A rental firm hires out grass-cutting machines to councils, farms and contractors. Its customers mow road banks, dams and ditches where nobody should walk behind a mower. The firm needs a remote-controlled tracked lawn mower that a first-day user can drive from safe ground.

Hire units get hard use. They hit stones and stumps, are hosed down, left out in the rain and sometimes rolled over. A dead machine has to be winched off the bank and lashed to a trailer. The depot changes blades, tracks and other worn parts itself with hand tools.

The machine works six hours a day away from the mains. Fuel or charged packs can be brought to it. Its electrical system must be 24 V to suit the depot's chargers. If the radio link fails, the machine must stop and hold its place on the slope.

The maker is a small steel fabricator, building 400 a year. It has no press tools for large panels, and two fitters do the assembly.

| Need | Target or limit |
|---|---|
| Cutting width | 500 mm |
| Cutting height, set by remote control | 30 to 130 mm |
| Banks, mown along and up and down | up to 40° |
| Travel speed | at least 3 km/h |
| Length and width | at most 1,050 mm each |
| Mass, ready to work | at most 190 kg |
| Blade at rest after a stop or lost signal | within 5 s |
| Radio range | at least 100 m |
| Thrown stones | guarded to ISO 5395 |
| Roll onto one top corner | frame stays usable |

The designer's answer:

**What a 40° bank asks**

I plan for 150 kg. My group estimates could add up to 164 kg, so I load everything at 164 kg, or 1.61 kN. With a rolling resistance of 0.1, the climb takes 1,610 × (sin 40° + 0.1 cos 40°) = 1,158 N, or 579 N a track. The other cases are the whole weight on one track, a roll onto one top corner, and a blade stopped dead by a stump.

**Petrol for the blade, current for the tracks**

Six hours at about 3 kW is 18 kWh. At 150 Wh/kg that is 120 kg of lithium packs. Carried all at once, they break the mass limit; swapped in turn, they still have to be brought to the bank every day. At 0.4 kg/kWh, petrol does the same work with about 7 kg. So a 4.2 kW vertical-shaft petrol engine turns the blade at 2,800 rpm. By belt, 100 to 80 mm, it also turns a 1 kW alternator at 3,500 rpm.

The tracks are electric, because motors are easily steered by radio and their brakes close when current fails. Two 12 V, 20 Ah batteries in series carry the peaks. Both motors at their rating draw 80 A and the alternator gives about 35 A, so a long climb has to slow down.

**The engine rides on the deck**

An engine fixed to the frame would leave a lighter deck to lift. But its belt would have to follow 100 mm of deck travel. Over 300 mm between shafts that is 18° out of line, and a V-belt jumps off. I put the engine on a folded stand on the deck, so the blade sits directly below the crankshaft and needs no spindle bearings. The lift then carries about 40 kg.

**A sprocket held high**

A drive sprocket at ground level would put the motors behind the deck, in the cuttings and stones. I raise it to 287 mm, which makes the track a triangle. The gearmotors then lie across the frame above the deck's tail. The tail is narrowed to pass the gearboxes, with 6 mm a side, or 3.5 mm after the deck's float.

The sprocket has 11 teeth on a 60 mm pitch: 660 mm a turn and a 105 mm radius. The climb needs 579 × 0.105 = 61 N m. Each 800 W motor gives 68 N m through 40:1 spur gears, and 94 N m at peak. To stay on a 40° bank at all, the tracks need a grip of tan 40° = 0.84. If they scuff sideways with that grip, turning adds roughly 210 N a track, so it needs about 83 N m and uses the peak. A worm box would hold the slope by itself but waste scarce current. Spur gears with a 6 N m spring brake hold 240 N m, and a hand release lets a dead machine be winched.

Two idlers and a roller carry each track. Each runs on two sealed 6204 bearings, whose static rating of about 6.5 kN compares with 1.6 kN if one idler takes the whole machine. The idlers slide 45 mm to fit and tension the track. A 4 mm beam carries the wheels 90 mm outside the side plate. With the weight shared evenly, its root sees 1,610 × 90 / (530 × 4² / 6) = 103 MPa. Gussets take the local peaks.

**Keeping the deck level through its travel**

Four screws, one at each corner, would have to run in step. Instead two actuators push one front rocker, and two rods carry its motion to bell cranks behind. The 140 mm arms make a parallelogram. From a 130 mm cut they swing 52° down and 8° up, which gives 20 to 150 mm.

With the arms level, the deck needs 40 × 9.81 × 0.14 = 55 N m. The two 1,500 N actuators give about 174 N m there. At the lowest cut their lever shrinks to 45 mm, giving 135 N m against 34. Their screws lock themselves. The front deck lugs locate the deck, and the rear ones have slots that take up welding scatter.

**Stones, stumps and the blade**

The blade's tip runs at 73 m/s and clears the skirts by 8 mm. Two spring pins drive it. At 17.5 kN in double shear, they give way at about 420 N m. Twenty-five short chains close the front of the deck and a slit rubber flap the rear. Welded shoulders close the step in the skirts.

The engine runs only while a solenoid holds off its flywheel brake, so a broken lead stops it. The blade stores about 1.5 kJ. A 3.5 N m brake alone takes 2 × 1,500 / (293 × 3.5) = 2.9 s.

**Shapes for a fabricator**

- Side plates, beams, levers and engine stand are S355, laser-cut and folded where needed. Tabs and slots locate the beams, cheeks and gussets for welding. Folds have an inside radius of one thickness.
- The deck is 3 mm S235. Hood, top cover, lid and side panels are 1.5 mm DC01, flat or with straight folds, so no press tools are needed.
- Posts and rails are 25 × 30 × 2 tube, sawn to mitres. A roll puts 1.6 kN sideways on a post top: 1,610 × 184 / 1,440 = 206 MPa, against 235. That is the weight at rest. A sudden drop at least doubles it, and a post alone would bend.
- The hoop behind the stop button is the same tube, welded between two 4 mm plates. With the whole weight on its middle it sees 1,610 × 599 / 4 / 1,600 = 151 MPa. Pushed sideways, it stands higher than a post but loads both rear ones: 1,610 / 2 × 235 / 1,440 = 131 MPa. It adds 1.4 kg, under 1% of the mass in these sums.
- Idlers, rollers and sprockets are sand-cast iron with 3° draft, parted at mid-width, then bored.
- Axles, hubs, sleeves and pulleys are turned.
- One moulded cover, with a gasket and cable glands, seals the controller.

Tracks, gearmotors, actuators, engine, alternator, batteries and radio are bought.

**Leads that move with the deck**

Engine and alternator leads hang in loops between frame and deck. A post on the stand takes the pull of the engine leads off their terminals. The looms to lamps and actuators pass through grommets in the rear box and run under the top rails in clips. Battery leads are 16 mm². The receiver's aerials rise through the open gap ahead of the lid.

**Building and mending it**

The frame is welded and coated, then gets bushes, wheels, rocker and gearmotors. The deck is completed on a bench with engine, belt and blade, raised from below and pinned. Actuators, rods, tracks, electrics, covers and hoop follow.

One M10 bolt frees the blade. The belt is reached through a hatch, but its cover can't pass the blade hub's foot, so blade and hub come off first. Two eyes on the low cross member serve for winching and lashing. Dragged up 40° on locked tracks, the machine pulls 2,070 N; on one eye that bends the member to 2,070 × 91 × 491 / 582 / 1,600 = 99 MPa, against 235. Lashing loads are still to be worked out.

**Check against the brief**

- **Cutting width:** met, 500 mm. Each track flattens a 150 mm strip of uncut grass beside the cut.
- **Cutting height:** met, 20 to 150 mm.
- **Banks:** missed nose up. With the centre of mass estimated 286 mm up and 65 mm behind the middle, the machine tips at 53° sideways and nose down, but at 41° nose up. The controller is to hold the nose to 30°, so steeper climbs are made in reverse. The rear idlers must move 109 mm back, on tracks of 36 links: (317 − 65 + 109) / 286 = tan 52°, but turning then takes about 87 of the 94 N m, and each track wraps 60° of its sprocket, or 1.8 teeth, instead of 80°. Still to be worked out are a longer track beam, in a left and a right form, its strength behind the side plate, and whether so few teeth can pull or a guide wheel has to press the track on. Once that is settled, the controller can allow 40° nose up. Grip, engine oiling, and turning without a stall or a skipped tooth at 40° are to be tested. The engine's maker must first rate it for that tilt, or another engine is needed.
- **Speed:** met, 100 rpm × 0.66 m = 4 km/h on the level. At 3 km/h a 40° climb takes 1,158 × 0.83 / 0.74 efficiency = 1,300 W, or 54 A. With about 4 A for brakes, lamps and controls, the batteries add 23 A to the alternator's 35 A. A quarter of their 20 Ah then lasts 13 minutes, or 650 m of climb. Only a longer one has to slow down.
- **Size:** met, 924 mm wide and 946 mm long, or about 965 mm with the deck right down; about 1,000 mm with the longer tracks.
- **Mass:** met at 150 kg, and still met at 164 kg.
- **24 V:** met, two 12 V batteries in series; the depot must confirm that its chargers stay within the socket's 10 A fuse.
- **Six-hour day:** to be tested. The 1.2 L tank means frequent refuelling. It lasts 45 minutes at 3 kW, and petrol spilt on a hot engine can burn. A label beside the cap tells the user to stop the engine and let it cool before each refill, and the test must count those pauses. Six hours take eight tankfuls; if the pauses don't fit, the tank must grow.
- **Blade stop:** 2.9 s by calculation, to be tested.
- **Stop and hold on lost signal:** the brakes suffice, with 240 N m a track against 1,610 × sin 40° × 0.105 / 2 = 54; grip and firmware are to be tested.
- **Radio range, thrown stones, rain and hosing:** to be tested. The rear box is vented, so a hose jet can reach its contactor, fuse holder and starter solenoid. All three are bought to IP65.
- **Roll-over:** not shown. Posts and hoop carry the resting weight, not twice that. What the welded rear panel and grille take off the posts has to be worked out, and the hoop needs a stronger tube; the flange under the posts, the hoop's screws and the rest of the frame are to be tested. The beacon stands exposed. So does the key, which rises 43 mm from the lid, about level with the line from hoop to ridge, and can be bent or broken off. Both need a guard, not yet in the model. The stop button rises 30 mm from the lid and would be crushed there too, so a steel hoop stands behind it, 24 mm clear for the hand. Between hoop and ridge, flat ground stays 14 mm off the button. Four screws hold the hoop to the rear rails and posts; with them out, the lid still lifts off.
- **Depot repairs:** hand tools suffice by design; times are to be tested.
- **First-day user, two fitters:** not shown; newcomers must try the controls, and a build must be timed against 400 a year.

The model below doesn't have the longer tracks, the stronger hoop or the guards for beacon and key yet. They hold up its release.

design.py (build123d, millimetres) builds the pieces and their assembly, and ends with product, the parts list, where each made piece names the folder of its shop programs. Its other words: bodies: what moves as one, the first standing still; joins: how the copies of a body hold; joints: a tree, each at 0 in the pose drawn; loops: pins that close a linkage; couples: gears, screws, belts and cables; cables: drawn only; order: each copy with the way it comes from, and how far; show: about six seconds of the product at work; yearly: how many are made in a year; spec: the ratings, loads, sizes and flows of such a product; drives: what moves each axis. Part 1 of 4:

FILE: design.py
"""Remote-controlled tracked slope mower, 500 mm cut. x forward, y left, z up; the origin is on the floor between the middle rollers."""

import functools
import math

from build123d import *


RIGHT, LEFT = -1, 1
SIDES = (RIGHT, LEFT)

# Stock
SIDE_T = 6  # side plates; every fold has one thickness of inside radius
PLATE = 4  # track beams and brackets
LEVER = 6  # cranks, arms and lugs
WALL = 2  # battery box and grille
SKIN = 1.5  # hood, cover, lid and side panels
TUBE_W, TUBE_H, TUBE_WALL, TUBE_R = 25, 30, 2, 3
CLEAR = {3: 3.4, 4: 4.5, 5: 6, 6: 6.6, 8: 9, 10: 11}  # clearance holes
TAB_L, TAB_PLAY = 20, 0.3  # tabs locate welded plates in laser-cut slots
CLINCH_HOLE = 8.7  # M6 clinch nuts
RIVET_NUT_D, RIVET_NUT_HEAD, RIVET_NUT_THREAD = 7, 1, (-3.3, -8.8)  # M5 rivet nuts; the covers bear on their heads

# Rubber track 150 x 60 x 33
TRACK_Y, TRACK_W, TRACK_T, TRACK_PITCH, TRACK_LINKS = 387, 150, 15, 60, 33
CORD = 8  # steel cords, from the inner face
TREAD_H, GUIDE_H, GUIDE_Y, POCKET_H = 15, 24, 23, 11
CROWN_Y, TRACK_EDGE_T, SHOULDER_H = 48, 7, 16  # beyond the crown, carcass and lugs thin toward the edge
TRACK_PHASE = 33  # first pocket, from where the track meets the sprocket
TRACK_SEAM_W, TRACK_SEAM_H = 6, 1  # ridge between the two rows of lugs

# Wheels
IDLER_X, IDLER_R, ROLLER_R = 317, 83, 66
IDLER_Z, ROLLER_Z = IDLER_R + TRACK_T + TREAD_H, ROLLER_R + TRACK_T + TREAD_H
RIM_W, RIM_T, WEB_T, HUB_D, HUB_W = 26, 8, 8, 62, 52
BEARING_BORE, BEARING_D, BEARING_W = 20, 47, 14  # 6204-2RS
COLLAR_D, COLLAR_W = 26, 12
CLIP_D, CLIP_W, CLIP_T = 49.5, 1.85, 1.75  # DIN 472 groove and ring for a 47 bore
CLIP_Z = COLLAR_W / 2 - CLIP_T  # both rings lie between the bearings, as their shoulders
AXLE_SEAT_D, WHEEL_SEAT_D = BEARING_BORE - 0.02, BEARING_D - 0.02  # g6 under the rings that stand still, N7 round those that turn
FORK_W, AXLE_THREAD = 60, 18
AXLE_L = FORK_W - 1  # shorter than the fork, which bears on the end collars
END_COLLAR_D, END_COLLAR_BORE, END_COLLAR_FACE = 34, 20.1, 4
END_COLLAR_L = (FORK_W - COLLAR_W) / 2 - BEARING_W
DRAFT = 3
SPROCKET_X, SPROCKET_Z, TEETH = -200, 287, 11
SPROCKET_R, TOOTH_R, TOOTH_W, SPOKES = 97, 107, 18, 3
SPROCKET_HUB_D, SPROCKET_HUB_W, END_PLATE_D, END_PLATE_T = 52, 44, 32, 8
SHAFT_D, KEY_W, KEY_H, KEY_SUNK, KEYWAY = 25, 8, 7, 4, 3.3  # DIN 6885 key on gearbox and crankshaft

# Track beam
BEAM_Z, BEAM_LOW, BEAM_X, SHELF_X = 155, 79, 346, 300
BEAM_Y, CHEEK_Y = TRACK_Y + FORK_W / 2 + PLATE, TRACK_Y - FORK_W / 2 - PLATE
SLOT_X, SLOT_L = 305, 56
WINDOW_W, WINDOW_L, NOTCH_X, DRAIN_X = 36, 136, 200, 100
GUSSET_X, GUSSET_W, GUSSET_H = 178, 58, 80
LUG_X, LUG_W, LUG_H = 212, 24, 32
EYE_AF, EYE_L, EYE_BORE, ADJUSTER_L = 30, 20, 10.5, 130
BEAM_TAB_X, CHEEK_TAB_X, GUSSET_TAB = (-130, 130), (-240, 240), 24

# Frame
SIDE_Y, RAIL_Z, FLANGE_W = 297, 335, 32
FRONT_X, REAR_X, NOSE_Z, TAIL_Z, THROAT_X, FOOT_X = 407, -470, 277, 297, 212, 275
HEEL_X, HEEL_Z = -330, 172
FLANGE_GAP = (-262, -112)  # the rail's flange stops here for the gearbox
FLANGE_NOTCH_L, FLANGE_NOTCH_W = 36, 7  # the front deck pin rises past the flange here
INNER_Y = SIDE_Y - TUBE_W
TUBE_Y = SIDE_Y - TUBE_W / 2
SIDE_INNER_Y, PANEL_Y, SKIRT_Y = SIDE_Y - SIDE_T, SIDE_Y + RIVET_NUT_HEAD, INNER_Y - RIVET_NUT_HEAD
CROSS_TOP = RAIL_Z - 2 * SIDE_T
CROSS_L = 2 * SIDE_INNER_Y
LOW_CROSS_X, LOW_CROSS_Z = -295, 195  # keeps the tracks from splaying
TOW_Y, TOW_R, TOW_HOLE, TOW_REACH, TOW_FORK = 200, 24, 24, 26, 20  # eyes to winch and lash the machine by
RIDGE_X, RIDGE_Z, FRONT_SLOPE, REAR_SLOPE = -12, 604, 14, 10.5
FRONT = Location((RIDGE_X, 0, RIDGE_Z), (0, FRONT_SLOPE, 0))  # along the top of the front rails
REAR = Location((RIDGE_X, 0, RIDGE_Z), (0, -REAR_SLOPE, 0))  # along the top of the rear rails
FRONT_RAIL_L = (FRONT_X - RIDGE_X) / math.cos(math.radians(FRONT_SLOPE))
REAR_RAIL_L = (RIDGE_X - REAR_X) / math.cos(math.radians(REAR_SLOPE))
FRONT_TOP, REAR_TOP = (FRONT * Pos(FRONT_RAIL_L, 0)).position.Z, (REAR * Pos(-REAR_RAIL_L, 0)).position.Z
FRONT_MITRE, RIDGE_MITRE, REAR_MITRE = (90 - FRONT_SLOPE) / 2, (FRONT_SLOPE + REAR_SLOPE) / 2, (90 - REAR_SLOPE) / 2

# Bodywork
HOOD_U, HOOD_H, HOOD_Y, HOOD_SKIRT, HOOD_OPENING_R, HOOD_OPENING_U = (148, 450), 51, 180, 30, 194, 71
HOOD_LIP_Y, HOOD_LIP_U, HOOD_STUD_U, HOOD_STUD_HOLE, RELIEF = 292, 408, (190, 370), 6.5, 4  # its lips lie on the rails, and their studs pass through them
COVER_REAR, COVER_FRONT, COVER_SKIRT = 78, 147, 28
COVER_Y, COVER_SKIRT_U = 278, (20, 130)  # it rests on the rails ahead of and behind its skirts
COVER_NOTCH = ((58, 125), (COVER_FRONT, 178))
COVER_SCREW_U, SKIRT_SCREW_N, DRIVER_HOLE = (40, 120), -17, 11  # driven from outside, through holes behind the side panels
PANEL_EDGE = 10  # from a side panel's edge to its screws
PANEL_FRONT_U, PANEL_REAR_U, PANEL_POST_Z, TAIL_SCREW = (104,), (-14, -122, -250, -376), (500, 413), (REAR_X + PANEL_EDGE, 314)
PANEL_TIP_U, PANEL_LOW_X, PANEL_LOW_Z = 140, -30, 338
ARCH_R = 55
CLAWS = (((-392, 472), (-322, 414)), ((-402, 438), (-320, 404)), ((-408, 402), (-342, 384)))  # vent slashes
SOCKET_X, SOCKET_Z, SOCKET_W, SOCKET_H, SOCKET_PITCH, SOCKET_T = -297, 461, 20, 22, 48, 2.5
SLOTS, SLOT_PITCH, SLOT_W, SLOT_LOW, SLOT_PEAK, SLOT_STEP = 17, 15.5, 6.5, 370, 499, 5
GRILLE_FLANGE, GRILLE_FLANGE_Z, GRILLE_CORNER = 24, (342, 452), 14
LAMP_Y, LAMP_Z, LAMP_HOLE, LAMP_D, LAMP_DEPTH = 194, 413, 88, 83, 38
BRACKET_T, BRACKET_W, BRACKET_FOOT = 4, 50, 40
BEACON_U, BEACON_D, BEACON_H, BEACON_STUD = -39, 72, 39, 16
RADIO_U, RADIO_Y = -22, -165
PLUG_X, PLUG_Y, PLUG_Z, PLUG_TILT, PLUG_L = 110, 283, 485, 30, 40
LOOM_D, LEAD_D, BUNDLE_D = 10, 7, 15
CLIP_OFFSET, CLIP_WALL, CLIP_LEGS = {LOOM_D: 13, BUNDLE_D: 14.5}, 2.3, 1.6  # P-clips
CLIP_FRONT_U, CLIP_REAR_U, CLIP_POST_Z = 70, -160, 433

# Rear box
BOX_X, BOX_TOP, FLOOR_Y, REAR_PANEL_TOP = -278, 550, 263, 514
FLOOR_Z = CROSS_TOP + WALL
LID_Y, LID_LIP, LID_SCREW_Y, LID_SCREW_Z = 284, 28, 205, (500, 536)
STOP_AT, KEY_AT, ROCKER_AT, METER_AT = (-428, -55), (-388, -208), (-372, -12), (-385, -122)
SWITCH_HOLE, ROCKER_CUT, METER_CUT = 22.3, (22, 28.5), (24, 58)
HOOP_X, HOOP_TOP = -492.5, 570  # behind the stop button, and higher
BATTERY_L, BATTERY_W, BATTERY_H, BATTERY_GAP = 181, 77, 167, 0.8
PAD_T, PAD_SQUEEZED = 6, 4
BATTERY_X, BATTERY_Y = BOX_X - WALL - BATTERY_GAP - BATTERY_W / 2, (BATTERY_L + BATTERY_GAP) / 2
FENCE_X, FENCE_L, FENCE_H = BATTERY_X - BATTERY_W / 2 - BATTERY_GAP, 340, 20
BATTERY_TOP = FLOOR_Z + PAD_SQUEEZED + BATTERY_H
STRAP_X, STRAP_Y, STRAP_W, STRAP_T = -315, (-202, 202), 20, 3
GEAR_X, FOOT_PITCH, FOOT_T = -403, 56, 4  # row of switchgear on the floor
FUSE_Y, CONTACTOR_Y, SOLENOID_Y = -127, -72, -182
REGULATOR_Y, REGULATOR_Z, REGULATOR_L, REGULATOR_H = -120, 450, 108, 34  # outside the box, in the air that the engine draws
RECEIVER_Y, RECEIVER_Z = 40, 470
FAN_Y, FAN_Z, FAN_SIZE, FAN_T, FAN_PITCH = 130, 440, 80, 25, 71.5
GROMMET_Y, GROMMET_HOLE, GROMMET_Z = 228, 32, (366, 436, 490)

# Controller, sealed between its heat-spreading base and its cover
BOARD_X, BOARD_Y, BOARD_W, BOARD_L, BOARD_T, STANDOFF_D, STANDOFF_H = -415, 110, 96, 260, 1.6, 4.2, 8
BOARD_HOLES = [(x, y) for x in (-43, 43) for y in (-125, -48, 12, 100)]
BOARD_Z = FLOOR_Z + STANDOFF_H
BOARD_PLUGS = {"plus": (22, -115), "minus": (-14, -115), "right motor": (12, -77), "left motor": (12, -19), "stop": (-31, 84), "box": (0, 84), "right loom": (31, 84),
               "receiver": (-31, 115), "left loom": (0, 115), "engine": (31, 115)}  # each under its gland
BRIDGE_X, BRIDGE_ROW = 17, 19  # middle of a half bridge, and its distance from the motor's plug
GAP_PAD_L, GAP_PAD_W, GAP_PAD_T = 38, 18, 5  # squeezed to 4
CASE_W, CASE_L, BASE_T, CASE_H, CASE_WALL, CASE_DRAFT = 107, 300, 4, 42, 2.5, 1.5
ROOM_W, ROOM_L, ROOM_R = BOARD_W + 3, BOARD_L + 3, 3
CASE_STUDS = [(x, y) for x in (-35, 35) for y in (-142, 142)]
GASKET_T, GASKET_SQUEEZED, CASE_FOOT_D = 3, 2, 9
CASE_Z = FLOOR_Z + BASE_T + GASKET_SQUEEZED
GLAND_D, GLAND_HOLE, GLAND_H, GLAND_THREAD, GLAND_NUT_H = 16, 16.2, 23, 8, 5

# Gearmotor, 40:1 in two spur stages
MOTOR_X, MOTOR_Z, MOTOR_D, MOTOR_L, BRAKE_D, BRAKE_L = -180, 366, 100, 120, 87, 36.3
MOTOR_OFFSET = math.hypot(MOTOR_X - SPROCKET_X, MOTOR_Z - SPROCKET_Z)
MOTOR_LEAN = math.degrees(math.atan2(MOTOR_X - SPROCKET_X, MOTOR_Z - SPROCKET_Z))
GEARBOX_T, GEARBOX_R, GEARBOX_TOP_R, GEARBOX_WAIST, NOSE_D, NOSE_L = 50, 54, 50, 42, 52, 50
GEARBOX_PCD, GEARBOX_BOLTS = 84, (-135, -75, 75, 135)
STAGES, LAY_OFFSET = (75 / 12, 64 / 10), 49
RELEASE_R = 82  # knob of the brake's hand release
SEAT = TRACK_Y - SPROCKET_HUB_W / 2 - SIDE_INNER_Y  # from the gearbox's face to the sprocket

# Deck lift
PIVOT_X, PIVOT_Z = (293, 16), 310
ARM_L, PIN_R, ROD_R, TIE_R, CRANK_LEAN = 140, 60, 82, 112, 14
LIFT_RANGE = (-52, 8)  # cutting height 20 to 150
PIN_DX, PIN_DZ = PIN_R * math.sin(math.radians(CRANK_LEAN)), PIN_R * math.cos(math.radians(CRANK_LEAN))
ROD_DX, ROD_DZ = PIN_DX * ROD_R / PIN_R, PIN_DZ * ROD_R / PIN_R
TIE_DX, TIE_DZ = PIN_DX * TIE_R / PIN_R, PIN_DZ * TIE_R / PIN_R
TIE_D, TIE_WALL, TIE_Y = 20, 2, 311
BOSS_D, BOSS_L, SPIGOT_D, SPIGOT_L, BUSH_D, SLEEVE_D, SLEEVE_L = 26, 41, 22, 7, 17, 15, 44
SLEEVE_PLAY, SLEEVE_BORE, DECK_BUSH_D, BUSH_PRESS = 0.06, 10.2, 14, 0.04
DECK_SLEEVE_D, DECK_SLEEVE_BORE, DECK_SLEEVE_L, DECK_FLANGE_D, DECK_FLANGE_T = 12, 8.2, 14, 22, 2
DECK_FLOAT, DECK_SLOT = 2.5, 2  # each way: the deck on its sleeves, and the rear sleeves along their slots
LUG_R, LUG_FOOT, LUG_TAB_X = 12, 42, 15
CRANK_Y = SIDE_Y + 2.5  # inner face of a crank
ARM_Y = CRANK_Y - SLEEVE_L  # outer face of an arm
DECK_LUG_Y = ARM_Y - LEVER - DECK_FLANGE_T - DECK_FLOAT - 1  # outer face of a deck lug, behind its bush's flange
ROD_Y = ARM_Y - LEVER - 1.6 - 6  # behind a washer and half a ball
ROD_D, ROD_L, ROD_THREAD, ROD_END_L = 8, PIVOT_X[0] - PIVOT_X[1] - 44, 24, 36
ACTUATOR_X, ACTUATOR_Y, ACTUATOR_Z, ACTUATOR_EYE_W = 70, CRANK_Y - SLEEVE_L / 2, 366, 12
ACTUATOR_SHUT, ACTUATOR_STROKE, ACTUATOR_ROD_D, ACTUATOR_MOTOR_Z, ACTUATOR_HOLE = 186, 60, 20, 40, 10.2
ACTUATOR_L = math.hypot(PIVOT_X[0] + PIN_DX - ACTUATOR_X, PIVOT_Z + PIN_DZ - ACTUATOR_Z)
ACTUATOR_TILT = math.degrees(math.asin((PIVOT_Z + PIN_DZ - ACTUATOR_Z) / ACTUATOR_L))

# Deck
DECK_T, DECK_Y, DECK_Z, DECK_LOW, DECK_FRONT, DECK_REAR = 3, 261, 231, 121, 378, -271
DECK_STEP_X, DECK_TAIL_Y, APRON, DECK_LIP = -150, 235, 22, 50  # the tail is narrower, to pass the gearboxes
CHAINS, CHAIN_X, CHAIN_Z, CHAIN_WIRE, CHAIN_P, CHAIN_W, CHAIN_SPACER = 25, 358, 209, 3.5, 28, 14, 16
CHAIN_LINKS, CHAIN_PITCH, CHAIN_ROD_D, CHAIN_ROD_L = 3, 20, 6, 500
CHAIN_SPACER_D, HANGER_Y, CHAIN_ROD_THREAD, COUPLING_L = 10, (-150, -50, 50, 150), 8, 15
FLAP_T, FLAP_W, FLAP_TOP, FLAP_BOLT_Z, FLAP_SLIT, FLAPS, STRIP_H = 4, 468, 208, 195, 5, 6, 22
FLAP_BOLT_Y = [FLAP_W / FLAPS * (k - (FLAPS - 1) / 2) for k in range(FLAPS)]
ENGINE_X, ENGINE_PCD, ENGINE_BOLTS, ENGINE_PILOT = 50, 203, (60, 180, 300), 64  # the blade stays 8 beyond the reach of chains and flap
STAND_H, STAND_Y, STAND_FOOT_Y, STAND_X = 40, 125, 162, (-261, 160)
STAND_BOLTS = [(x, side * 146) for x in (-150, 0, 145) for side in SIDES]
HATCH_X, HATCH_Y, HATCH_LAP = (-232, 125), 100, 20  # the belt and the engine's bolts are reached from below
HATCH_BOLTS = [(x, side * (HATCH_Y + HATCH_LAP / 2)) for x in (-210, -55, 100) for side in SIDES]
LEAD_POST_X, LEAD_POST_Y, LEAD_POST_W, LEAD_CLIP_Y, LEAD_CLIP_Z = -90, 100, 30, 107, 390
ENGINE_Z = DECK_Z + STAND_H
BELT_C, ENGINE_PULLEY_D, ALTERNATOR_PULLEY_D, PULLEY_W = 228, 100, 80, 20  # belt A 710
BELT_W, BELT_H, BELT_OVER, BELT_ANGLE, GROOVE_DEPTH = 13, 8, 3.3, 34, 12  # ISO 4183 groove, section A, datum width 11, for pulleys to 118
PULLEY_Z = ENGINE_Z - 20
ALTERNATOR_X, ALTERNATOR_D, ALTERNATOR_H, ALTERNATOR_SHAFT = ENGINE_X - BELT_C, 120, 100, 15
ALTERNATOR_KEY, ALTERNATOR_KEYWAY = 5, 2.3  # DIN 6885
ALTERNATOR_BOLTS = [(x, y) for x in (-22, 34) for y in (-68, 68)]
TENSION_Z, TENSION_THREAD = ENGINE_Z + 20, 28
BELT_SLACK, BELT_TAKE_UP = 28, 16  # the alternator slides forward to take a belt, and back to tighten it
ENGINE_BRAKE_Y, ENGINE_BRAKE_Z = -4, 104  # on the back of the crankcase
PULLEY_WASHER_D = 24
CUT_D, CUT_Z, BLADE_W, BLADE_T, EDGE_L, EDGE_ANGLE = 500, 130, 60, 4, 110, 30
WING_X, WING_W, WING_ANGLE, WING_R = (150, 230), 28, 30, 10
BLADE_HUB_L = PULLEY_Z - PULLEY_W / 2 - CUT_Z - BLADE_T
BLADE_HUB_D, BLADE_FOOT_D, BLADE_FOOT_L, BLADE_RELIEF_D, BLADE_RELIEF_L = 44, 60, 22, 30, 52
HUB_PLUG_D, HUB_PLUG_L, HUB_PLUG_PRESS, HUB_PLUG_BORE = 36, 10, 0.06, 10.5
DRIVE_PIN_D, DRIVE_PIN_R, DRIVE_PIN_SUNK = 5, 24, 16

UP = (Align.CENTER, Align.CENTER, Align.MIN)
DOWN = (Align.CENTER, Align.CENTER, Align.MAX)


def polar(radius, angle):
    return radius * math.cos(math.radians(angle)), radius * math.sin(math.radians(angle))


def side_view(place):
    """x and z of a place."""
    return place.position.X, place.position.Z


def outline(*corners):
    """A sketch through corners (x, y), or (x, y, radius) where they are rounded."""
    if sum(a[0] * b[1] - a[1] * b[0] for a, b in zip(corners, corners[1:] + corners[:1])) < 0:
        corners = corners[::-1]
    with BuildSketch() as shape:
        Polygon(*[corner[:2] for corner in corners], align=None)
        for x, y, radius in (corner for corner in corners if len(corner) == 3):
            fillet(shape.vertices().sort_by_distance((x, y, 0))[0], radius)
    return shape.sketch


def folded(points, thickness, radius=None):
    """The section of a folded sheet: one face runs through the points, and the metal lies to the right of it."""
    radius = radius or thickness
    ways = [(Vector(b) - Vector(a)).normalized() for a, b in zip(points, points[1:])]
    near, far = [], []
    for point, before, after in zip(points, ways[:1] + ways, ways + ways[-1:]):
        across = Vector(before.Y + after.Y, -before.X - after.X) * (thickness / (1 + before.dot(after)))
        turn = before.cross(after).Z
        radii = [(), ()] if abs(turn) < 1e-9 else [(radius,), (radius + thickness,)][:: 1 if turn > 0 else -1]
        near.append((*point, *radii[0]))
        far.append((point[0] + across.X, point[1] + across.Y, *radii[1]))
    return outline(*near, *far[::-1])


def link(a, radius_a, b, radius_b):
    """A sketch round two circles."""
    way = math.degrees(math.atan2(b[1] - a[1], b[0] - a[0]))
    spread = math.degrees(math.acos((radius_a - radius_b) / math.dist(a, b)))
    rim = lambda centre, radius, angle: Vector(centre) + Vector(polar(radius, way + angle))
    with BuildSketch() as shape:
        with BuildLine():
            ThreePointArc(rim(a, radius_a, spread), rim(a, radius_a, 180), rim(a, radius_a, -spread))
            Line(rim(a, radius_a, -spread), rim(b, radius_b, -spread))
            ThreePointArc(rim(b, radius_b, -spread), rim(b, radius_b, 0), rim(b, radius_b, spread))
            Line(rim(b, radius_b, spread), rim(a, radius_a, spread))
        make_face()
    return shape.sketch


def facing(point, way, x_dir=None):
    """The place at a point whose z axis runs along way."""
    return Plane(origin=point, x_dir=x_dir or ((0, 1, 0) if abs(way[0]) > 0.9 else (1, 0, 0)), z_dir=way).location


def blind_hole(d, depth):
    """What a twist drill takes away, down from z = 0."""
    with BuildPart() as hole:
        Cylinder(d / 2, depth, align=DOWN)
        with Locations((0, 0, -depth)):
            Cone(0, d / 2, 0.3 * d, align=DOWN)
    return hole.part


def tab_slot(along_x, along_y):
    """A sketch of the slot for a tab."""
    with BuildSketch() as shape:
        Rectangle(along_x + TAB_PLAY, along_y + TAB_PLAY)
    return shape.sketch


def mirrored(piece):
    with BuildPart() as other:
        add(piece)
        mirror(about=Plane.XZ, mode=Mode.REPLACE)
    return other.part


# ---------------------------------------------------------------- Welded frame

GEARBOX_HOLES = [(SPROCKET_X + x, SPROCKET_Z + z) for x, z in (polar(GEARBOX_PCD / 2, 90 - MOTOR_LEAN + a) for a in GEARBOX_BOLTS)]


def make_right_side_plate():
    """Its outer face is y = 0; the rail's flange folds inward."""
    gap_z, foot_z = CROSS_TOP - 2, BEAM_Z - 12
    with BuildPart() as plate:
        with BuildSketch(Plane.XZ):
            add(outline((FRONT_X, CROSS_TOP), (FRONT_X, NOSE_Z, 8), (THROAT_X, NOSE_Z, 38), (THROAT_X, BEAM_Z + 40, 45), (FOOT_X, BEAM_Z + 10, 10), (FOOT_X, foot_z, 4),
                        (-FOOT_X, foot_z, 10), (HEEL_X, HEEL_Z, 20), (HEEL_X, TAIL_Z, 25), (REAR_X, TAIL_Z, 3), (REAR_X, CROSS_TOP),
                        (FLANGE_GAP[0], CROSS_TOP), (FLANGE_GAP[0], gap_z, 1.5), (FLANGE_GAP[1], gap_z, 1.5), (FLANGE_GAP[1], CROSS_TOP)))
            with Locations((SPROCKET_X, SPROCKET_Z)):
                Circle(NOSE_D / 2 + 0.25, mode=Mode.SUBTRACT)  # pilots the gearbox
            with Locations(*GEARBOX_HOLES):
                Circle(CLEAR[8] / 2, mode=Mode.SUBTRACT)
            with Locations(*[(x, PIVOT_Z) for x in PIVOT_X]):
                Circle(SPIGOT_D / 2, mode=Mode.SUBTRACT)
            with Locations(TAIL_SCREW):
                Circle(5 / 2, mode=Mode.SUBTRACT)  # M5
            with Locations(*[(x, BEAM_Z - PLATE / 2) for x in BEAM_TAB_X]):
                add(tab_slot(TAB_L, PLATE), mode=Mode.SUBTRACT)
        extrude(amount=-SIDE_T)
        for start, end in ((REAR_X, FLANGE_GAP[0]), (FLANGE_GAP[1], FRONT_X)):
            with BuildSketch(Plane.YZ.offset(start)):
                add(folded([(0, CROSS_TOP - 1), (0, RAIL_Z), (FLANGE_W, RAIL_Z)], SIDE_T))
            extrude(amount=end - start)
        with BuildSketch(Plane.XY.offset(RAIL_Z)):
            with Locations((PIVOT_X[0] - ARM_L, FLANGE_W)):
                RectangleRounded(FLANGE_NOTCH_L, 2 * FLANGE_NOTCH_W, 3)
        extrude(amount=-SIDE_T, mode=Mode.SUBTRACT)
    return plate.part


def make_left_side_plate():
    return mirrored(make_right_side_plate())


def axle_plate():
    """Outline of a beam's flange and of its cheek: round ends with the idlers' slots, and the roller's hole. The coat is masked where the axles are clamped."""
    height = 2 * (IDLER_Z - BEAM_LOW)
    with BuildSketch() as shape:
        with Locations((0, IDLER_Z)):
            SlotOverall(2 * BEAM_X, height)
        with Locations((-SLOT_X, IDLER_Z), (SLOT_X, IDLER_Z)):
            SlotOverall(SLOT_L, CLEAR[10], mode=Mode.SUBTRACT)
        with Locations((0, ROLLER_Z)):
            Circle(CLEAR[10] / 2, mode=Mode.SUBTRACT)
        with Locations((-LUG_X, IDLER_Z), (LUG_X, IDLER_Z)):
            add(tab_slot(LEVER, TAB_L), mode=Mode.SUBTRACT)
    return shape.sketch


def make_track_beam():
    """Shelf and outer flange; y = 0 is the track's middle, and the side plate is toward -y."""
    inner, outer = SIDE_Y - TRACK_Y, BEAM_Y - TRACK_Y
    with BuildPart() as beam:
        with BuildSketch(Plane.YZ):
            add(folded([(inner, BEAM_Z), (outer, BEAM_Z), (outer, IDLER_Z + 20)], PLATE))
        extrude(amount=SHELF_X, both=True)
        with BuildSketch(Plane.XZ.offset(-outer)):
            add(axle_plate())
        extrude(amount=PLATE)
        with Locations(*[(x, inner - SIDE_T / 2, BEAM_Z) for x in BEAM_TAB_X]):
            Box(TAB_L, SIDE_T, PLATE, align=DOWN)
        with BuildSketch(Plane.XY.offset(BEAM_Z)):
            with Locations(*[(x, CHEEK_Y + PLATE / 2 - TRACK_Y) for x in CHEEK_TAB_X]):
                add(tab_slot(TAB_L, PLATE))
            with Locations((-GUSSET_X, inner + GUSSET_TAB), (GUSSET_X, inner + GUSSET_TAB)):
                add(tab_slot(PLATE, TAB_L))
            SlotOverall(WINDOW_L, WINDOW_W)
            with Locations((-SHELF_X, 0), (SHELF_X, 0)):
                SlotOverall(2 * (SHELF_X - NOTCH_X), WINDOW_W)
            with Locations((-DRAIN_X, -45), (DRAIN_X, -45)):
                Circle(4)
            for end in (-1, 1):
                add(outline((end * SHELF_X, inner), (end * (FOOT_X - 10), inner), (end * SHELF_X, inner + 45)))
        extrude(amount=-PLATE, mode=Mode.SUBTRACT)
    return beam.part


def make_beam_cheek():
    with BuildPart() as cheek:
        with BuildSketch():
            add(axle_plate())
            with Locations((0, BEAM_Z - PLATE)):
                Rectangle(2 * SHELF_X, 10, align=(Align.CENTER, Align.MAX))
            with Locations(*[(x, BEAM_Z - PLATE / 2) for x in CHEEK_TAB_X]):
                Rectangle(TAB_L, PLATE)
        extrude(amount=PLATE)
    return cheek.part


def make_gusset():
    with BuildPart() as gusset:
        with BuildSketch():
            add(outline((0, 6), (6, 0), (GUSSET_W, 0), (GUSSET_W, 5), (10, 26, 45), (10, GUSSET_H, 4), (0, GUSSET_H)))
            with Locations((GUSSET_TAB, -PLATE / 2)):
                Rectangle(TAB_L, PLATE)
        extrude(amount=PLATE)
    return gusset.part


def make_adjuster_lug():
    with BuildPart() as lug:
        with BuildSketch():
            add(outline((0, -LUG_H / 2), (LUG_W, -LUG_H / 2, 3), (LUG_W, LUG_H / 2, 3), (0, LUG_H / 2)))
            Rectangle(PLATE, TAB_L, align=(Align.MAX, Align.CENTER))
            with Locations((EYE_L / 2, 0)):
                Circle(CLEAR[10] / 2, mode=Mode.SUBTRACT)
        extrude(amount=LEVER)
    return lug.part


def make_actuator_lug():
    foot = RAIL_Z - ACTUATOR_Z
    with BuildPart() as lug:
        with BuildSketch():
            add(outline((-13, foot), (24, foot), (24, foot + 7), (10, foot + 9, 5), (10, 12, 9), (-13, 12, 9)))
            Circle(10.3 / 2, mode=Mode.SUBTRACT)
        extrude(amount=PLATE)
    return lug.part


def make_tow_eye():
    """Its fork straddles the low cross member, whose rear face is x = 0"""
    with BuildPart() as eye:
        with BuildSketch():
            add(outline((-TOW_REACH, -TOW_R), (TOW_FORK, -TOW_R, 6), (TOW_FORK, TOW_R, 6), (-TOW_REACH, TOW_R)))
            with Locations((-TOW_REACH, 0)):
                Circle(TOW_R)
                Circle(TOW_HOLE / 2, mode=Mode.SUBTRACT)
            Rectangle(TOW_FORK, TUBE_W + TAB_PLAY, align=(Align.MIN, Align.CENTER), mode=Mode.SUBTRACT)
        extrude(amount=LEVER)
    return eye.part


def make_pivot_boss():
    """Welded into a side plate; carries two flanged bushes"""
    with BuildPart() as boss:
        with BuildSketch(Plane.XZ):
            bore, spigot, body = BUSH_D / 2, SPIGOT_D / 2 - 0.05, BOSS_D / 2
            add(outline((bore + 0.5, 0), (spigot - 0.5, 0), (spigot, -0.5), (spigot, -SPIGOT_L), (body, -SPIGOT_L), (body, 0.5 - BOSS_L), (body - 0.5, -BOSS_L),
                        (bore + 0.5, -BOSS_L), (bore, 0.5 - BOSS_L), (bore, -0.5)))
        revolve(axis=Axis.Z)
    return boss.part


def frame_tube(start, end, start_mitre=0, end_mitre=0, outer=(), under=()):
    """A right-hand tube along x with its narrow face on z = 0. Rivet nuts: outer at (x, z), under at x."""
    short = lambda mitre: TUBE_H * math.tan(math.radians(mitre))
    with BuildPart() as tube:
        with BuildSketch(Plane.YZ.offset(start)):
            with Locations((0, -TUBE_H / 2)):
                RectangleRounded(TUBE_W, TUBE_H, TUBE_R)
                RectangleRounded(TUBE_W - 2 * TUBE_WALL, TUBE_H - 2 * TUBE_WALL, TUBE_R - TUBE_WALL, mode=Mode.SUBTRACT)
        extrude(amount=end - start)
        for x, mitre, way in ((start, start_mitre, 1), (end, end_mitre, -1)):
            if mitre:
                with BuildSketch(Plane.XZ):
                    add(outline((x, 0), (x + way * short(mitre), -TUBE_H), (x, -TUBE_H)))
                extrude(amount=TUBE_W, both=True, mode=Mode.SUBTRACT)
        for hole in [facing((x, -TUBE_W / 2, z), (0, -1, 0)) for x, z in outer] + [facing((x, 0, -TUBE_H), (0, 0, -1)) for x in under]:
            with Locations(hole):
                Hole(RIVET_NUT_D / 2, TUBE_WALL + 1)
    return tube.part


def make_cross_member():
    with BuildPart() as member:
        add(frame_tube(-CROSS_L / 2, CROSS_L / 2))
        with Locations(facing((0, TUBE_W / 2, -TUBE_H / 2), (0, 1, 0))):
            Hole(4 / 2, TUBE_WALL + 1)  # weld vent
    return member.part


def make_front_post():
    return frame_tube(0, FRONT_TOP - RAIL_Z, FRONT_MITRE, under=[FRONT_TOP - CLIP_POST_Z])


def make_right_front_rail():
    with BuildPart() as rail:
        add(frame_tube(0, FRONT_RAIL_L, RIDGE_MITRE, FRONT_MITRE, outer=[(u, -PANEL_EDGE) for u in PANEL_FRONT_U], under=[CLIP_FRONT_U]))
        with Locations(*[facing((u, -TUBE_W / 2, SKIRT_SCREW_N), (0, -1, 0)) for u in COVER_SCREW_U]):
            CounterBoreHole(CLEAR[5] / 2, DRIVER_HOLE / 2, TUBE_WALL + 1)
        with Locations(*[(u, 0, 0) for u in HOOD_STUD_U]):
            Hole(HOOD_STUD_HOLE / 2)
    return rail.part


def make_left_front_rail():
    return mirrored(make_right_front_rail())


def make_right_rear_rail():
    return frame_tube(-REAR_RAIL_L, 0, REAR_MITRE, RIDGE_MITRE, outer=[(u, -PANEL_EDGE) for u in PANEL_REAR_U], under=[CLIP_REAR_U])


def make_left_rear_rail():
    return mirrored(make_right_rear_rail())


def make_right_rear_post():
    return frame_tube(0, REAR_TOP - RAIL_Z, 0, REAR_MITRE, outer=[(z - RAIL_Z, -PANEL_EDGE) for z in PANEL_POST_Z])


def make_left_rear_post():
    return mirrored(make_right_rear_post())


def make_grille():
    """Its front face is x = 0; its top follows the hood, 3 below it."""
    under_hood = lambda n: FRONT_TOP + (n - SKIN - 3) / math.cos(math.radians(FRONT_SLOPE))
    edge = INNER_Y - 2 * WALL
    half = [(edge - GRILLE_CORNER, CROSS_TOP), (edge, CROSS_TOP + GRILLE_CORNER + 3), (edge, under_hood(2)), (HOOD_Y - 2, under_hood(HOOD_H))]
    with BuildPart() as grille:
        with BuildSketch(Plane.YZ):
            add(outline(*half, *[(-y, z) for y, z in half[::-1]]))
        extrude(amount=-WALL)
        with BuildSketch(Plane.XY.offset(GRILLE_FLANGE_Z[0])):
            add(folded([(-GRILLE_FLANGE, INNER_Y), (0, INNER_Y), (0, -INNER_Y), (-GRILLE_FLANGE, -INNER_Y)], WALL))
        extrude(amount=GRILLE_FLANGE_Z[1] - GRILLE_FLANGE_Z[0])
        with BuildSketch(Plane.YZ):
            for k in range(-(SLOTS // 2), SLOTS // 2 + 1):
                top = SLOT_PEAK - SLOT_STEP * abs(k)
                with Locations((k * SLOT_PITCH, (top + SLOT_LOW) / 2)):
                    SlotOverall(top - SLOT_LOW, SLOT_W, rotation=90)
            with Locations(*[(side * LAMP_Y, LAMP_Z) for side in SIDES]):
                Circle(LAMP_HOLE / 2)
        extrude(amount=-WALL, mode=Mode.SUBTRACT)
    return grille.part


def make_lamp_bracket():
    """Stands on the front cross member; the lamp bears on x = 0"""
    height = LAMP_Z - CROSS_TOP
    with BuildPart() as bracket:
        with BuildSketch(Plane.XZ):
            add(folded([(BRACKET_FOOT - BRACKET_T - 4, 0), (-BRACKET_T, 0), (-BRACKET_T, height + 13)], BRACKET_T))
        extrude(amount=BRACKET_W / 2, both=True)
        with Locations(facing((0, 0, height), (1, 0, 0))):
            Hole(CLEAR[6] / 2, BRACKET_T)
    return bracket.part


GROMMETS = [(side * GROMMET_Y, z) for side in SIDES for z in GROMMET_Z]
SWITCHGEAR_HOLES = [(GEAR_X + end * FOOT_PITCH / 2, y) for y in (FUSE_Y, CONTACTOR_Y, SOLENOID_Y) for end in (-1, 1)]
WALL_HOLES = [*[(RECEIVER_Y + end * FOOT_PITCH / 2, RECEIVER_Z) for end in (-1, 1)], *[(REGULATOR_Y, REGULATOR_Z + end * FOOT_PITCH / 2) for end in (-1, 1)]]
CASE_HOLES = [(BOARD_X + x, BOARD_Y + y) for x, y in CASE_STUDS]
FAN_HOLES = [(FAN_Y + y * FAN_PITCH / 2, FAN_Z + z * FAN_PITCH / 2) for y in (-1, 1) for z in (-1, 1)]


def make_battery_tray():
    """Floor and front wall of the rear box"""
    under_rail = RIDGE_Z + (BOX_X - RIDGE_X) * math.tan(math.radians(REAR_SLOPE)) - TUBE_H - 2
    half = [(FLOOR_Y, RAIL_Z), (FLOOR_Y, RAIL_Z + 2), (SIDE_Y - 1, RAIL_Z + 2), (SIDE_Y - 1, under_rail), (INNER_Y - 1, under_rail), (INNER_Y - 1, BOX_TOP, 2)]
    with BuildPart() as tray:
        with BuildSketch(Plane.XZ):
            add(folded([(BOX_X, RAIL_Z + 1), (BOX_X, CROSS_TOP), (REAR_X, CROSS_TOP)], WALL))
        extrude(amount=FLOOR_Y, both=True)
        with BuildSketch(Plane.YZ.offset(BOX_X)):
            add(outline(*half, *[(-y, *rest) for y, *rest in half[::-1]]))
            with Locations(*GROMMETS):
                Circle(GROMMET_HOLE / 2, mode=Mode.SUBTRACT)
            with Locations(*WALL_HOLES):
                Circle(4 / 2, mode=Mode.SUBTRACT)  # M4 clinch studs
            with Locations(*[(side * LID_SCREW_Y, LID_SCREW_Z[1]) for side in SIDES]):
                Circle(RIVET_NUT_D / 2, mode=Mode.SUBTRACT)
        extrude(amount=-WALL)
        with BuildSketch(Plane.XY.offset(CROSS_TOP)):
            with Locations(*SWITCHGEAR_HOLES, *CASE_HOLES):
                Circle(4 / 2)  # M4 clinch studs
            with Locations(*[(STRAP_X, y) for y in STRAP_Y]):
                Circle(CLINCH_HOLE / 2)
        extrude(amount=WALL, mode=Mode.SUBTRACT)
    return tray.part


def make_rear_panel():
    """In y and z of the machine, with the fan's grille"""
    with BuildPart() as panel:
        with BuildSketch():
            add(outline((-SIDE_Y, TAIL_Z, 3), (SIDE_Y, TAIL_Z, 3), (SIDE_Y, REAR_PANEL_TOP, 3), (-SIDE_Y, REAR_PANEL_TOP, 3)))
            for radius, sweep_angle in ((14, 50), (24, 64), (34, 72)):
                for quarter in range(4):
                    SlotArc(CenterArc((FAN_Y, FAN_Z), radius, 90 * quarter - sweep_angle / 2, sweep_angle), 6, mode=Mode.SUBTRACT)
            with Locations(*FAN_HOLES):
                Circle(CLEAR[4] / 2, mode=Mode.SUBTRACT)
            with Locations(*[(side * LID_SCREW_Y, LID_SCREW_Z[0]) for side in SIDES]):
                Circle(RIVET_NUT_D / 2, mode=Mode.SUBTRACT)
        extrude(amount=WALL)
    return panel.part


# ---------------------------------------------------------------- Bodywork


def make_hood():
    """Along the front rails, whose top is z = 0."""
    on_facet = lambda z: (SKIRT_Y - z * (SKIRT_Y - HOOD_Y) / HOOD_H, z)
    with BuildPart() as hood:
        for start, end, edge in ((HOOD_U[0], HOOD_LIP_U, [on_facet(SKIN), (HOOD_LIP_Y, SKIN)]), (HOOD_LIP_U, HOOD_LIP_U + RELIEF, [on_facet(RELIEF)]),
                                 (HOOD_LIP_U + RELIEF, HOOD_U[1], [on_facet(0), (SKIRT_Y, -HOOD_SKIRT)])):
            half = [(HOOD_Y, HOOD_H), *edge]
            with BuildSketch(Plane.YZ.offset(start)):
                add(folded([(-y, z) for y, z in half[::-1]] + half, SKIN))
            extrude(amount=end - start)
        with Locations((HOOD_OPENING_U, 0, HOOD_H)):
            Hole(HOOD_OPENING_R, SKIN + 1)  # air for the engine
        with Locations(*[(u, side * TUBE_Y, SKIN) for side in SIDES for u in HOOD_STUD_U]):
            Hole(5 / 2, SKIN)  # M5 clinch studs, flush under the coat
    return hood.part


def make_top_cover():
    """Folded over the ridge, in the hood's coordinates."""
    flat, ridge = SKIRT_Y - 2 * SKIN, FRONT_SLOPE + REAR_SLOPE
    start, end = COVER_SKIRT_U
    with BuildPart() as cover:
        with BuildSketch(Plane.XZ):
            add(folded([(COVER_FRONT, 0), (0, 0), polar(COVER_REAR, 180 + ridge)], SKIN))
        extrude(amount=COVER_Y, both=True)
        with BuildSketch():
            (back, narrow), (front, wide) = COVER_NOTCH
            add(outline((back, -narrow, 6), (front, -wide), (front, wide), (back, narrow, 6)))
            for side in SIDES:
                add(outline((start - SKIN, side * (flat - SKIN)), (end + SKIN, side * (flat - SKIN)), (end + SKIN, side * COVER_Y), (start - SKIN, side * COVER_Y)))
        extrude(amount=SKIN, mode=Mode.SUBTRACT)
        with BuildSketch(Plane.YZ.offset(start)):
            add(folded([(-SKIRT_Y, -COVER_SKIRT), (-SKIRT_Y, SKIN), (SKIN - flat, SKIN)], SKIN))
            mirror(about=Plane.YZ)
        extrude(amount=end - start)
        with Locations(*[facing((u, 0, SKIRT_SCREW_N), (0, 1, 0)) for u in COVER_SCREW_U]):
            Hole(RIVET_NUT_D / 2)
        with Locations(Rot(0, -ridge, 0) * Pos(BEACON_U, 0, SKIN)):
            Hole(10.5 / 2, SKIN + 1)  # the beacon's hollow stud
    return cover.part


LID = REAR * Pos(0, 0, SKIN)


def make_lid():
    """Its top lies on the rear rails and sheds the rain over them."""
    height = lambda x: LID.position.Z + (x - LID.position.X) * math.tan(math.radians(REAR_SLOPE))
    back, front = REAR_X - WALL - RIVET_NUT_HEAD - SKIN, BOX_X + RIVET_NUT_HEAD + SKIN
    along = lambda x: (x - LID.position.X) / math.cos(math.radians(REAR_SLOPE))
    with BuildPart() as lid:
        with BuildSketch(Plane.XZ):
            add(folded([(back, height(back) - LID_LIP), (back, height(back)), (front, height(front)), (front, height(front) - LID_LIP)], SKIN))
        extrude(amount=INNER_Y - 1, both=True)
        with BuildSketch(Plane(LID)):
            add(outline((along(back) + 6, -LID_Y, 3), (along(front) - 6, -LID_Y, 3), (along(front) - 6, LID_Y, 3), (along(back) + 6, LID_Y, 3)))
        extrude(amount=-SKIN)
        with BuildSketch(Plane(LID)):
            with Locations(STOP_AT, KEY_AT):
                Circle(SWITCH_HOLE / 2)  # 22 mm control devices, IEC 60947-5-1
            for at, size in ((ROCKER_AT, ROCKER_CUT), (METER_AT, METER_CUT)):
                with Locations(at):
                    Rectangle(*size)
        extrude(amount=-SKIN - 1, mode=Mode.SUBTRACT)
        for x, z, way in ((back, LID_SCREW_Z[0], -1), (front, LID_SCREW_Z[1], 1)):
            with Locations(*[facing((x, side * LID_SCREW_Y, z), (way, 0, 0)) for side in SIDES]):
                Hole(6.5 / 2, SKIN + 1)
    return lid.part


PANEL_SCREWS = [*[side_view(FRONT * Pos(u, 0, -PANEL_EDGE)) for u in PANEL_FRONT_U], *[side_view(REAR * Pos(u, 0, -PANEL_EDGE)) for u in PANEL_REAR_U],
                *[(REAR_X + PANEL_EDGE, z) for z in PANEL_POST_Z]]
HOOP_SCREWS = PANEL_SCREWS[4:6]  # the last on the rear rail and the first on the post also hold the hoop
PANEL_ONLY = [at for at in PANEL_SCREWS if at not in HOOP_SCREWS]


def side_panel(socket):
    """In x and z of the machine, with the arch over the gearbox and three slashes that let air into the rear box."""
    with BuildPart() as panel:
        with BuildSketch():
            add(outline((*side_view(FRONT * Pos(PANEL_TIP_U, 0)), 1), (RIDGE_X, RIDGE_Z, 3), (REAR_X, REAR_TOP, 2), (REAR_X, TAIL_Z, 2),
                        (BOX_X, TAIL_Z, 2), (FLANGE_GAP[0], PANEL_LOW_Z, 5), (PANEL_LOW_X, PANEL_LOW_Z, 2)))
            with Locations((MOTOR_X, MOTOR_Z)):
                Circle(ARCH_R, mode=Mode.SUBTRACT)
                Rectangle(2 * ARCH_R, ARCH_R, align=(Align.CENTER, Align.MAX), mode=Mode.SUBTRACT)
            for (x0, z0), (x1, z1) in CLAWS:
                x, z = (x0 + x1) / 2, (z0 + z1) / 2
                add(outline((x0, z0 + 1), (x0, z0 - 1), (x - 4, z - 2), (x1, z1 - 1), (x1, z1 + 1), (x + 4, z + 2)), mode=Mode.SUBTRACT)
            with Locations(*PANEL_SCREWS, TAIL_SCREW):
                Circle(CLEAR[5] / 2, mode=Mode.SUBTRACT)
            if socket:
                with Locations((SOCKET_X, SOCKET_Z)):
                    Rectangle(SOCKET_W, SOCKET_H, mode=Mode.SUBTRACT)
                    with GridLocations(SOCKET_PITCH, 0, 2, 1):
                        Circle(CLEAR[3] / 2, mode=Mode.SUBTRACT)
        extrude(amount=SKIN)
    return panel.part


def make_right_panel():
    return side_panel(socket=True)


def make_left_panel():
    return side_panel(socket=False)


def make_hoop_tube():
    """Keeps the ground off the stop button when the machine rolls over; its hole vents the welds and drains"""
    return frame_tube(-PANEL_Y - SKIN, PANEL_Y + SKIN, under=[0])


def make_hoop_end():
    """In x and z of the machine; lies on the side panel"""
    back, front, low, top = HOOP_X - TUBE_W / 2 - 4, HOOP_X + TUBE_W / 2 + 4, HOOP_TOP - TUBE_H - 4, HOOP_TOP + 4
    (rail_x, rail_z), (post_x, post_z) = HOOP_SCREWS
    with BuildPart() as end:
        with BuildSketch():
            add(outline((back, low, 6), (back, top, 6), (front, top, 6), (rail_x + 12, rail_z + 12, 8), (rail_x + 12, rail_z - 12, 8),
                        (post_x + 12, post_z - 12, 8), (post_x - 12, post_z - 12, 8)))
            with Locations(*HOOP_SCREWS):
                Circle(CLEAR[5] / 2, mode=Mode.SUBTRACT)
        extrude(amount=PLATE)
    return end.part


# ---------------------------------------------------------------- Running gear


def drafted(height):
    return height * math.tan(math.radians(DRAFT))


def disc_section(radius, rim_t, rim_w, web_t, hub_d, hub_w):
    """Half section of a cast wheel, parted in its middle plane."""
    rim, web, hub = rim_w / 2, web_t / 2, hub_w / 2
    half = [(radius - drafted(rim), rim, 2), (radius - rim_t, rim, 2), (radius - rim_t - drafted(rim), web, 4), (hub_d / 2 + drafted(hub), web, 5), (hub_d / 2, hub), (0, hub)]
    return outline((radius, 0), *half, *[(r, -z, *rest) for r, z, *rest in half[::-1]])


def wheel_casting(radius, stock=0):
    with BuildPart() as casting:
        with BuildSketch(Plane.XZ):
            add(disc_section(radius, RIM_T, RIM_W, WEB_T, HUB_D, HUB_W + 2 * stock))
        revolve(axis=Axis.Z)
    return casting.part


def wheel(radius):
    with BuildPart() as part:
        add(wheel_casting(radius))
        Hole(WHEEL_SEAT_D / 2)  # 6204 seats
        chamfer(part.edges().filter_by(GeomType.CIRCLE).filter_by(lambda edge: abs(edge.radius - WHEEL_SEAT_D / 2) < 0.01), 1)
        with Locations(*[(0, 0, end * (CLIP_Z + CLIP_W / 2)) for end in (-1, 1)]):
            Cylinder(CLIP_D / 2, CLIP_W, mode=Mode.SUBTRACT)
    return part.part


def make_idler():
    return wheel(IDLER_R)


def make_roller():
    return wheel(ROLLER_R)


def sprocket_casting(stock=0):
    with BuildPart() as casting:
        with BuildSketch(Plane.XZ):
            add(disc_section(SPROCKET_R, 13, RIM_W, WEB_T, SPROCKET_HUB_D, SPROCKET_HUB_W + 2 * stock))
        revolve(axis=Axis.Z)
        with BuildSketch():
            with PolarLocations(0, TEETH):
                add(outline((SPROCKET_R - 7, -16), (TOOTH_R, -7, 5), (TOOTH_R, 7, 5), (SPROCKET_R - 7, 16)))
        extrude(amount=TOOTH_W / 2, both=True, taper=DRAFT)
        web = WEB_T / 2
        quarter = [(12, web), (7, web, 3), (6, web + 5.5, 2)]
        half = quarter + [(-y, *rest) for y, *rest in quarter[::-1]]
        for k in range(SPOKES):
            with BuildSketch(Plane(Rot(0, 0, k * 360 / SPOKES) * Plane.YZ.location)):
                add(outline(*half, *[(y, -z, *rest) for y, z, *rest in half[::-1]]))
            extrude(amount=SPROCKET_R - 9)  # a rib along each spoke
        with BuildSketch():
            with PolarLocations(0, SPOKES, start_angle=180 / SPOKES):
                add(outline((29, 0, 26), (62, -57, 12), (84, 0, 65), (62, 57, 12)))
        extrude(amount=RIM_W / 2, both=True, taper=-DRAFT, mode=Mode.SUBTRACT)
    return casting.part


def keyway(bore, width, depth):
    """Section of a hub's keyway, toward +x."""
    return outline((0, -width / 2), (bore / 2 + depth, -width / 2), (bore / 2 + depth, width / 2), (0, width / 2))


def keyed(hub, bore, length, key_w, key_depth):
    """A hub, centred on z = 0, with its chamfered bore and keyway."""
    with BuildPart() as part:
        add(hub)
        Hole(bore / 2)
        chamfer(part.edges().filter_by(GeomType.CIRCLE).filter_by(lambda edge: abs(edge.radius - bore / 2) < 0.001), 0.5)
        with BuildSketch():
            add(keyway(bore, key_w, key_depth))
        extrude(amount=length, both=True, mode=Mode.SUBTRACT)
    return part.part


def make_sprocket():
    return keyed(sprocket_casting(), SHAFT_D, SPROCKET_HUB_W, KEY_W, KEYWAY)


def make_sprocket_washer():
    with BuildPart() as washer:
        Cylinder(END_PLATE_D / 2, END_PLATE_T, align=UP)
        Hole(CLEAR[8] / 2)
    return washer.part


def make_axle():
    """Its collar lies between the two inner rings"""
    with BuildPart() as axle:
        Cylinder(AXLE_SEAT_D / 2, AXLE_L)  # 6204 seats
        chamfer(axle.edges().filter_by(GeomType.CIRCLE), 1)
        Cylinder(COLLAR_D / 2, COLLAR_W)
        with Locations(*[facing((0, 0, end * AXLE_L / 2), (0, 0, end)) for end in (-1, 1)]):
            Hole(10 / 2, AXLE_THREAD)  # M10
            add(blind_hole(8.5, AXLE_THREAD + 4), mode=Mode.SUBTRACT)
    return axle.part


def make_axle_collar():
    """Stands on a bearing's inner ring; its wide face bridges the slot in the fork"""
    bore, foot, face, step = END_COLLAR_BORE / 2, COLLAR_D / 2, END_COLLAR_D / 2, END_COLLAR_L - END_COLLAR_FACE
    with BuildPart() as collar:
        with BuildSketch(Plane.XZ):
            add(outline((bore, 0.5), (bore + 0.5, 0), (foot - 0.5, 0), (foot, 0.5), (foot, step), (face, step), (face, END_COLLAR_L - 0.5), (face - 0.5, END_COLLAR_L), (bore, END_COLLAR_L)))
        revolve(axis=Axis.Z)
    return collar.part


def make_adjuster_eye():
    with BuildPart() as eye:
        with BuildSketch():
            RegularPolygon(EYE_AF / 2, 6, major_radius=False)
            Circle(EYE_BORE / 2, mode=Mode.SUBTRACT)
        extrude(amount=EYE_L)
    return eye.part


# ---------------------------------------------------------------- Deck lift


def lever(tie, arm):
    """A plate of the lift about its pivot, in x and z of the machine: with the tie tube's eye and the actuator's pin, with the deck arm and the rod's pin, or with both."""
    top, top_r = ((TIE_DX, TIE_DZ), 16) if tie else ((ROD_DX, ROD_DZ), 12)
    with BuildPart() as plate:
        with BuildSketch():
            add(link((0, 0), 20, top, top_r))
            if arm:
                add(link((0, 0), 20, (-ARM_L, 0), 12))
                add(outline((0, 0), (-55, 10), (-12, 22, 18), (0, 45)))  # web between the two
                with Locations((-ARM_L, 0), (ROD_DX, ROD_DZ)):
                    Circle(8.3 / 2, mode=Mode.SUBTRACT)
            if tie:
                with Locations(top):
                    Circle(TIE_D / 2 + 0.15, mode=Mode.SUBTRACT)
                with Locations((PIN_DX, PIN_DZ)):
                    Circle(10.3 / 2, mode=Mode.SUBTRACT)  # crank pin
            Circle(10.3 / 2, mode=Mode.SUBTRACT)
        extrude(amount=LEVER)
    return plate.part


def make_crank():
    return lever(tie=True, arm=False)


def make_lift_arm():
    """Inside the frame; carries the front of the deck"""
    return lever(tie=True, arm=True)


def make_bell_crank():
    """Carries the rear of the deck"""
    return lever(tie=False, arm=True)


def make_tie_tube():
    with BuildPart() as tube:
        Cylinder(TIE_D / 2, 2 * TIE_Y)
        Hole(TIE_D / 2 - TIE_WALL)
    return tube.part

def make_pivot_sleeve():
    """Clamped to its levers, it turns in the bushes"""
    with BuildPart() as sleeve:
        Cylinder((SLEEVE_D - SLEEVE_PLAY) / 2, SLEEVE_L, align=DOWN)
        chamfer(sleeve.edges().filter_by(GeomType.CIRCLE), 0.5)
        Hole(SLEEVE_BORE / 2)
    return sleeve.part


def make_deck_sleeve():
    """Its flange is clamped on an arm, and the deck hangs on its journal"""
    with BuildPart() as sleeve:
        Cylinder((DECK_SLEEVE_D - SLEEVE_PLAY) / 2, DECK_SLEEVE_L, align=UP)
        chamfer(sleeve.edges().group_by(Axis.Z)[-1], 0.3)
        Cylinder(DECK_FLANGE_D / 2, DECK_FLANGE_T, align=UP)
        Hole(DECK_SLEEVE_BORE / 2)
    return sleeve.part


def plain_rod(d, length):
    with BuildPart() as rod:
        Cylinder(d / 2, length, align=UP)
        chamfer(rod.edges().filter_by(GeomType.CIRCLE), d / 10)
    return rod.part


def make_lift_rod():
    """M8 at both ends"""
    return plain_rod(ROD_D, ROD_L)


# ---------------------------------------------------------------- Cutter deck


def hatch_outline(ends, sides, radius):
    back, front, half = HATCH_X[0] - ends, HATCH_X[1] + ends, HATCH_Y + sides
    return outline((back, -half, radius), (front, -half, radius), (front, half, radius), (back, half, radius))


def make_deck():
    fold = 2 * DECK_T
    with BuildPart() as deck:
        with BuildSketch(Plane.XZ):
            add(folded([(DECK_STEP_X, DECK_Z), (DECK_FRONT, DECK_Z), (DECK_FRONT + APRON, DECK_Z - APRON)], DECK_T))
        extrude(amount=DECK_Y - fold, both=True)
        with BuildSketch(Plane.XZ):
            add(folded([(DECK_REAR, DECK_Z - DECK_LIP), (DECK_REAR, DECK_Z), (DECK_STEP_X, DECK_Z)], DECK_T))
        extrude(amount=DECK_TAIL_Y - fold, both=True)
        for half, start, end in ((DECK_Y, DECK_STEP_X, DECK_FRONT - 4), (DECK_TAIL_Y, DECK_REAR + fold + 1, DECK_STEP_X - DECK_T - TAB_PLAY)):
            with BuildSketch(Plane.YZ.offset(start)):
                add(folded([(-half, DECK_LOW), (-half, DECK_Z), (half, DECK_Z), (half, DECK_LOW)], DECK_T))
            extrude(amount=end - start)
        fillet(deck.edges().filter_by(Axis.Y).group_by(Axis.Z)[0].group_by(Axis.X)[-1], 8)
        with Locations(*[(DECK_REAR, side * (DECK_TAIL_Y - DECK_T / 2), DECK_LOW) for side in SIDES]):
            Box(fold + 1, DECK_T, DECK_Z - DECK_LOW - fold - 1, align=(Align.MIN, Align.CENTER, Align.MIN))  # the skirts run back to the flap
        with BuildSketch(Plane.XY.offset(DECK_Z)):
            add(hatch_outline(0, 0, 15))
            with Locations(*HATCH_BOLTS):
                Circle(CLINCH_HOLE / 2)
            with Locations(*[(x - ARM_L + LUG_TAB_X, side * (DECK_LUG_Y - LEVER / 2)) for x in PIVOT_X for side in SIDES]):
                add(tab_slot(TAB_L, LEVER))
        extrude(amount=-DECK_T, mode=Mode.SUBTRACT)
        with Locations(*[(x, y, DECK_Z) for x, y in STAND_BOLTS]):
            Hole(CLEAR[8] / 2)
        with Locations(facing((CHAIN_X, 0, CHAIN_Z), (0, 1, 0))):
            Hole(CLEAR[CHAIN_ROD_D] / 2)
        with Locations(*[facing((DECK_REAR, y, FLAP_BOLT_Z), (-1, 0, 0)) for y in FLAP_BOLT_Y]):
            Hole(CLEAR[6] / 2, DECK_T + 1)
    return deck.part


def make_deck_shoulder():
    """Sits in the slit between the wide skirt and the tail's, and is seam-welded to both: it closes the step against thrown stones"""
    inner = DECK_TAIL_Y - 2 * DECK_T
    with BuildPart() as shoulder:
        with BuildSketch():
            add(outline((inner, DECK_LOW), (DECK_Y, DECK_LOW), (DECK_Y, DECK_Z, 2 * DECK_T), (inner, DECK_Z)))
        extrude(amount=DECK_T)
    return shoulder.part


def make_belt_cover():
    """Closes the deck's hatch from below"""
    with BuildPart() as cover:
        with BuildSketch():
            add(hatch_outline(HATCH_LAP / 2, HATCH_LAP, 8))
            with Locations((ENGINE_X, 0)):
                Circle(BLADE_HUB_D / 2 + 3, mode=Mode.SUBTRACT)
            with Locations(*HATCH_BOLTS):
                Circle(CLEAR[6] / 2, mode=Mode.SUBTRACT)
        extrude(amount=WALL)
    return cover.part


def make_chain_hanger():
    """A hook about the chain rod, open to the front, which holds it up by a spacer"""
    top, mouth = DECK_Z - DECK_T - CHAIN_Z, CHAIN_SPACER_D + 0.8
    with BuildPart() as hanger:
        with BuildSketch():
            add(outline((-11, -11, 8), (8, -11, 3), (8, top), (-26, top)))
            with Locations((mouth, 0)):
                SlotCenterToCenter(2 * mouth, mouth, mode=Mode.SUBTRACT)
        extrude(amount=DECK_T)
    return hanger.part


def make_chain_rod():
    """Plain where the chains swing, M6 at both ends."""
    return plain_rod(CHAIN_ROD_D, CHAIN_ROD_L)


def hanging_lug(slotted):
    """About its pin, on a tab through the deck"""
    foot, half = DECK_Z - PIVOT_Z, LUG_R + DECK_SLOT * slotted
    with BuildPart() as lug:
        with BuildSketch():
            add(outline((-half, foot), (LUG_FOOT, foot), (LUG_FOOT, foot + 6), (half, 0), (-half, 0)))
            with Locations((LUG_TAB_X, foot - DECK_T / 2)):
                Rectangle(TAB_L, DECK_T)
            if slotted:
                SlotCenterToCenter(2 * DECK_SLOT, 2 * LUG_R)
                SlotCenterToCenter(2 * DECK_SLOT, DECK_SLEEVE_D + 0.2, mode=Mode.SUBTRACT)
            else:
                Circle(LUG_R)
                Circle(DECK_BUSH_D / 2, mode=Mode.SUBTRACT)  # bush seat, H7
        extrude(amount=LEVER)
    return lug.part


def make_deck_lug():
    """The front pair sets the deck fore and aft"""
    return hanging_lug(slotted=False)


def make_rear_deck_lug():
    """Its greased slot takes up the weldments' scatter and the rods' setting"""
    return hanging_lug(slotted=True)


ENGINE_HOLES = [polar(ENGINE_PCD / 2, a) for a in ENGINE_BOLTS]
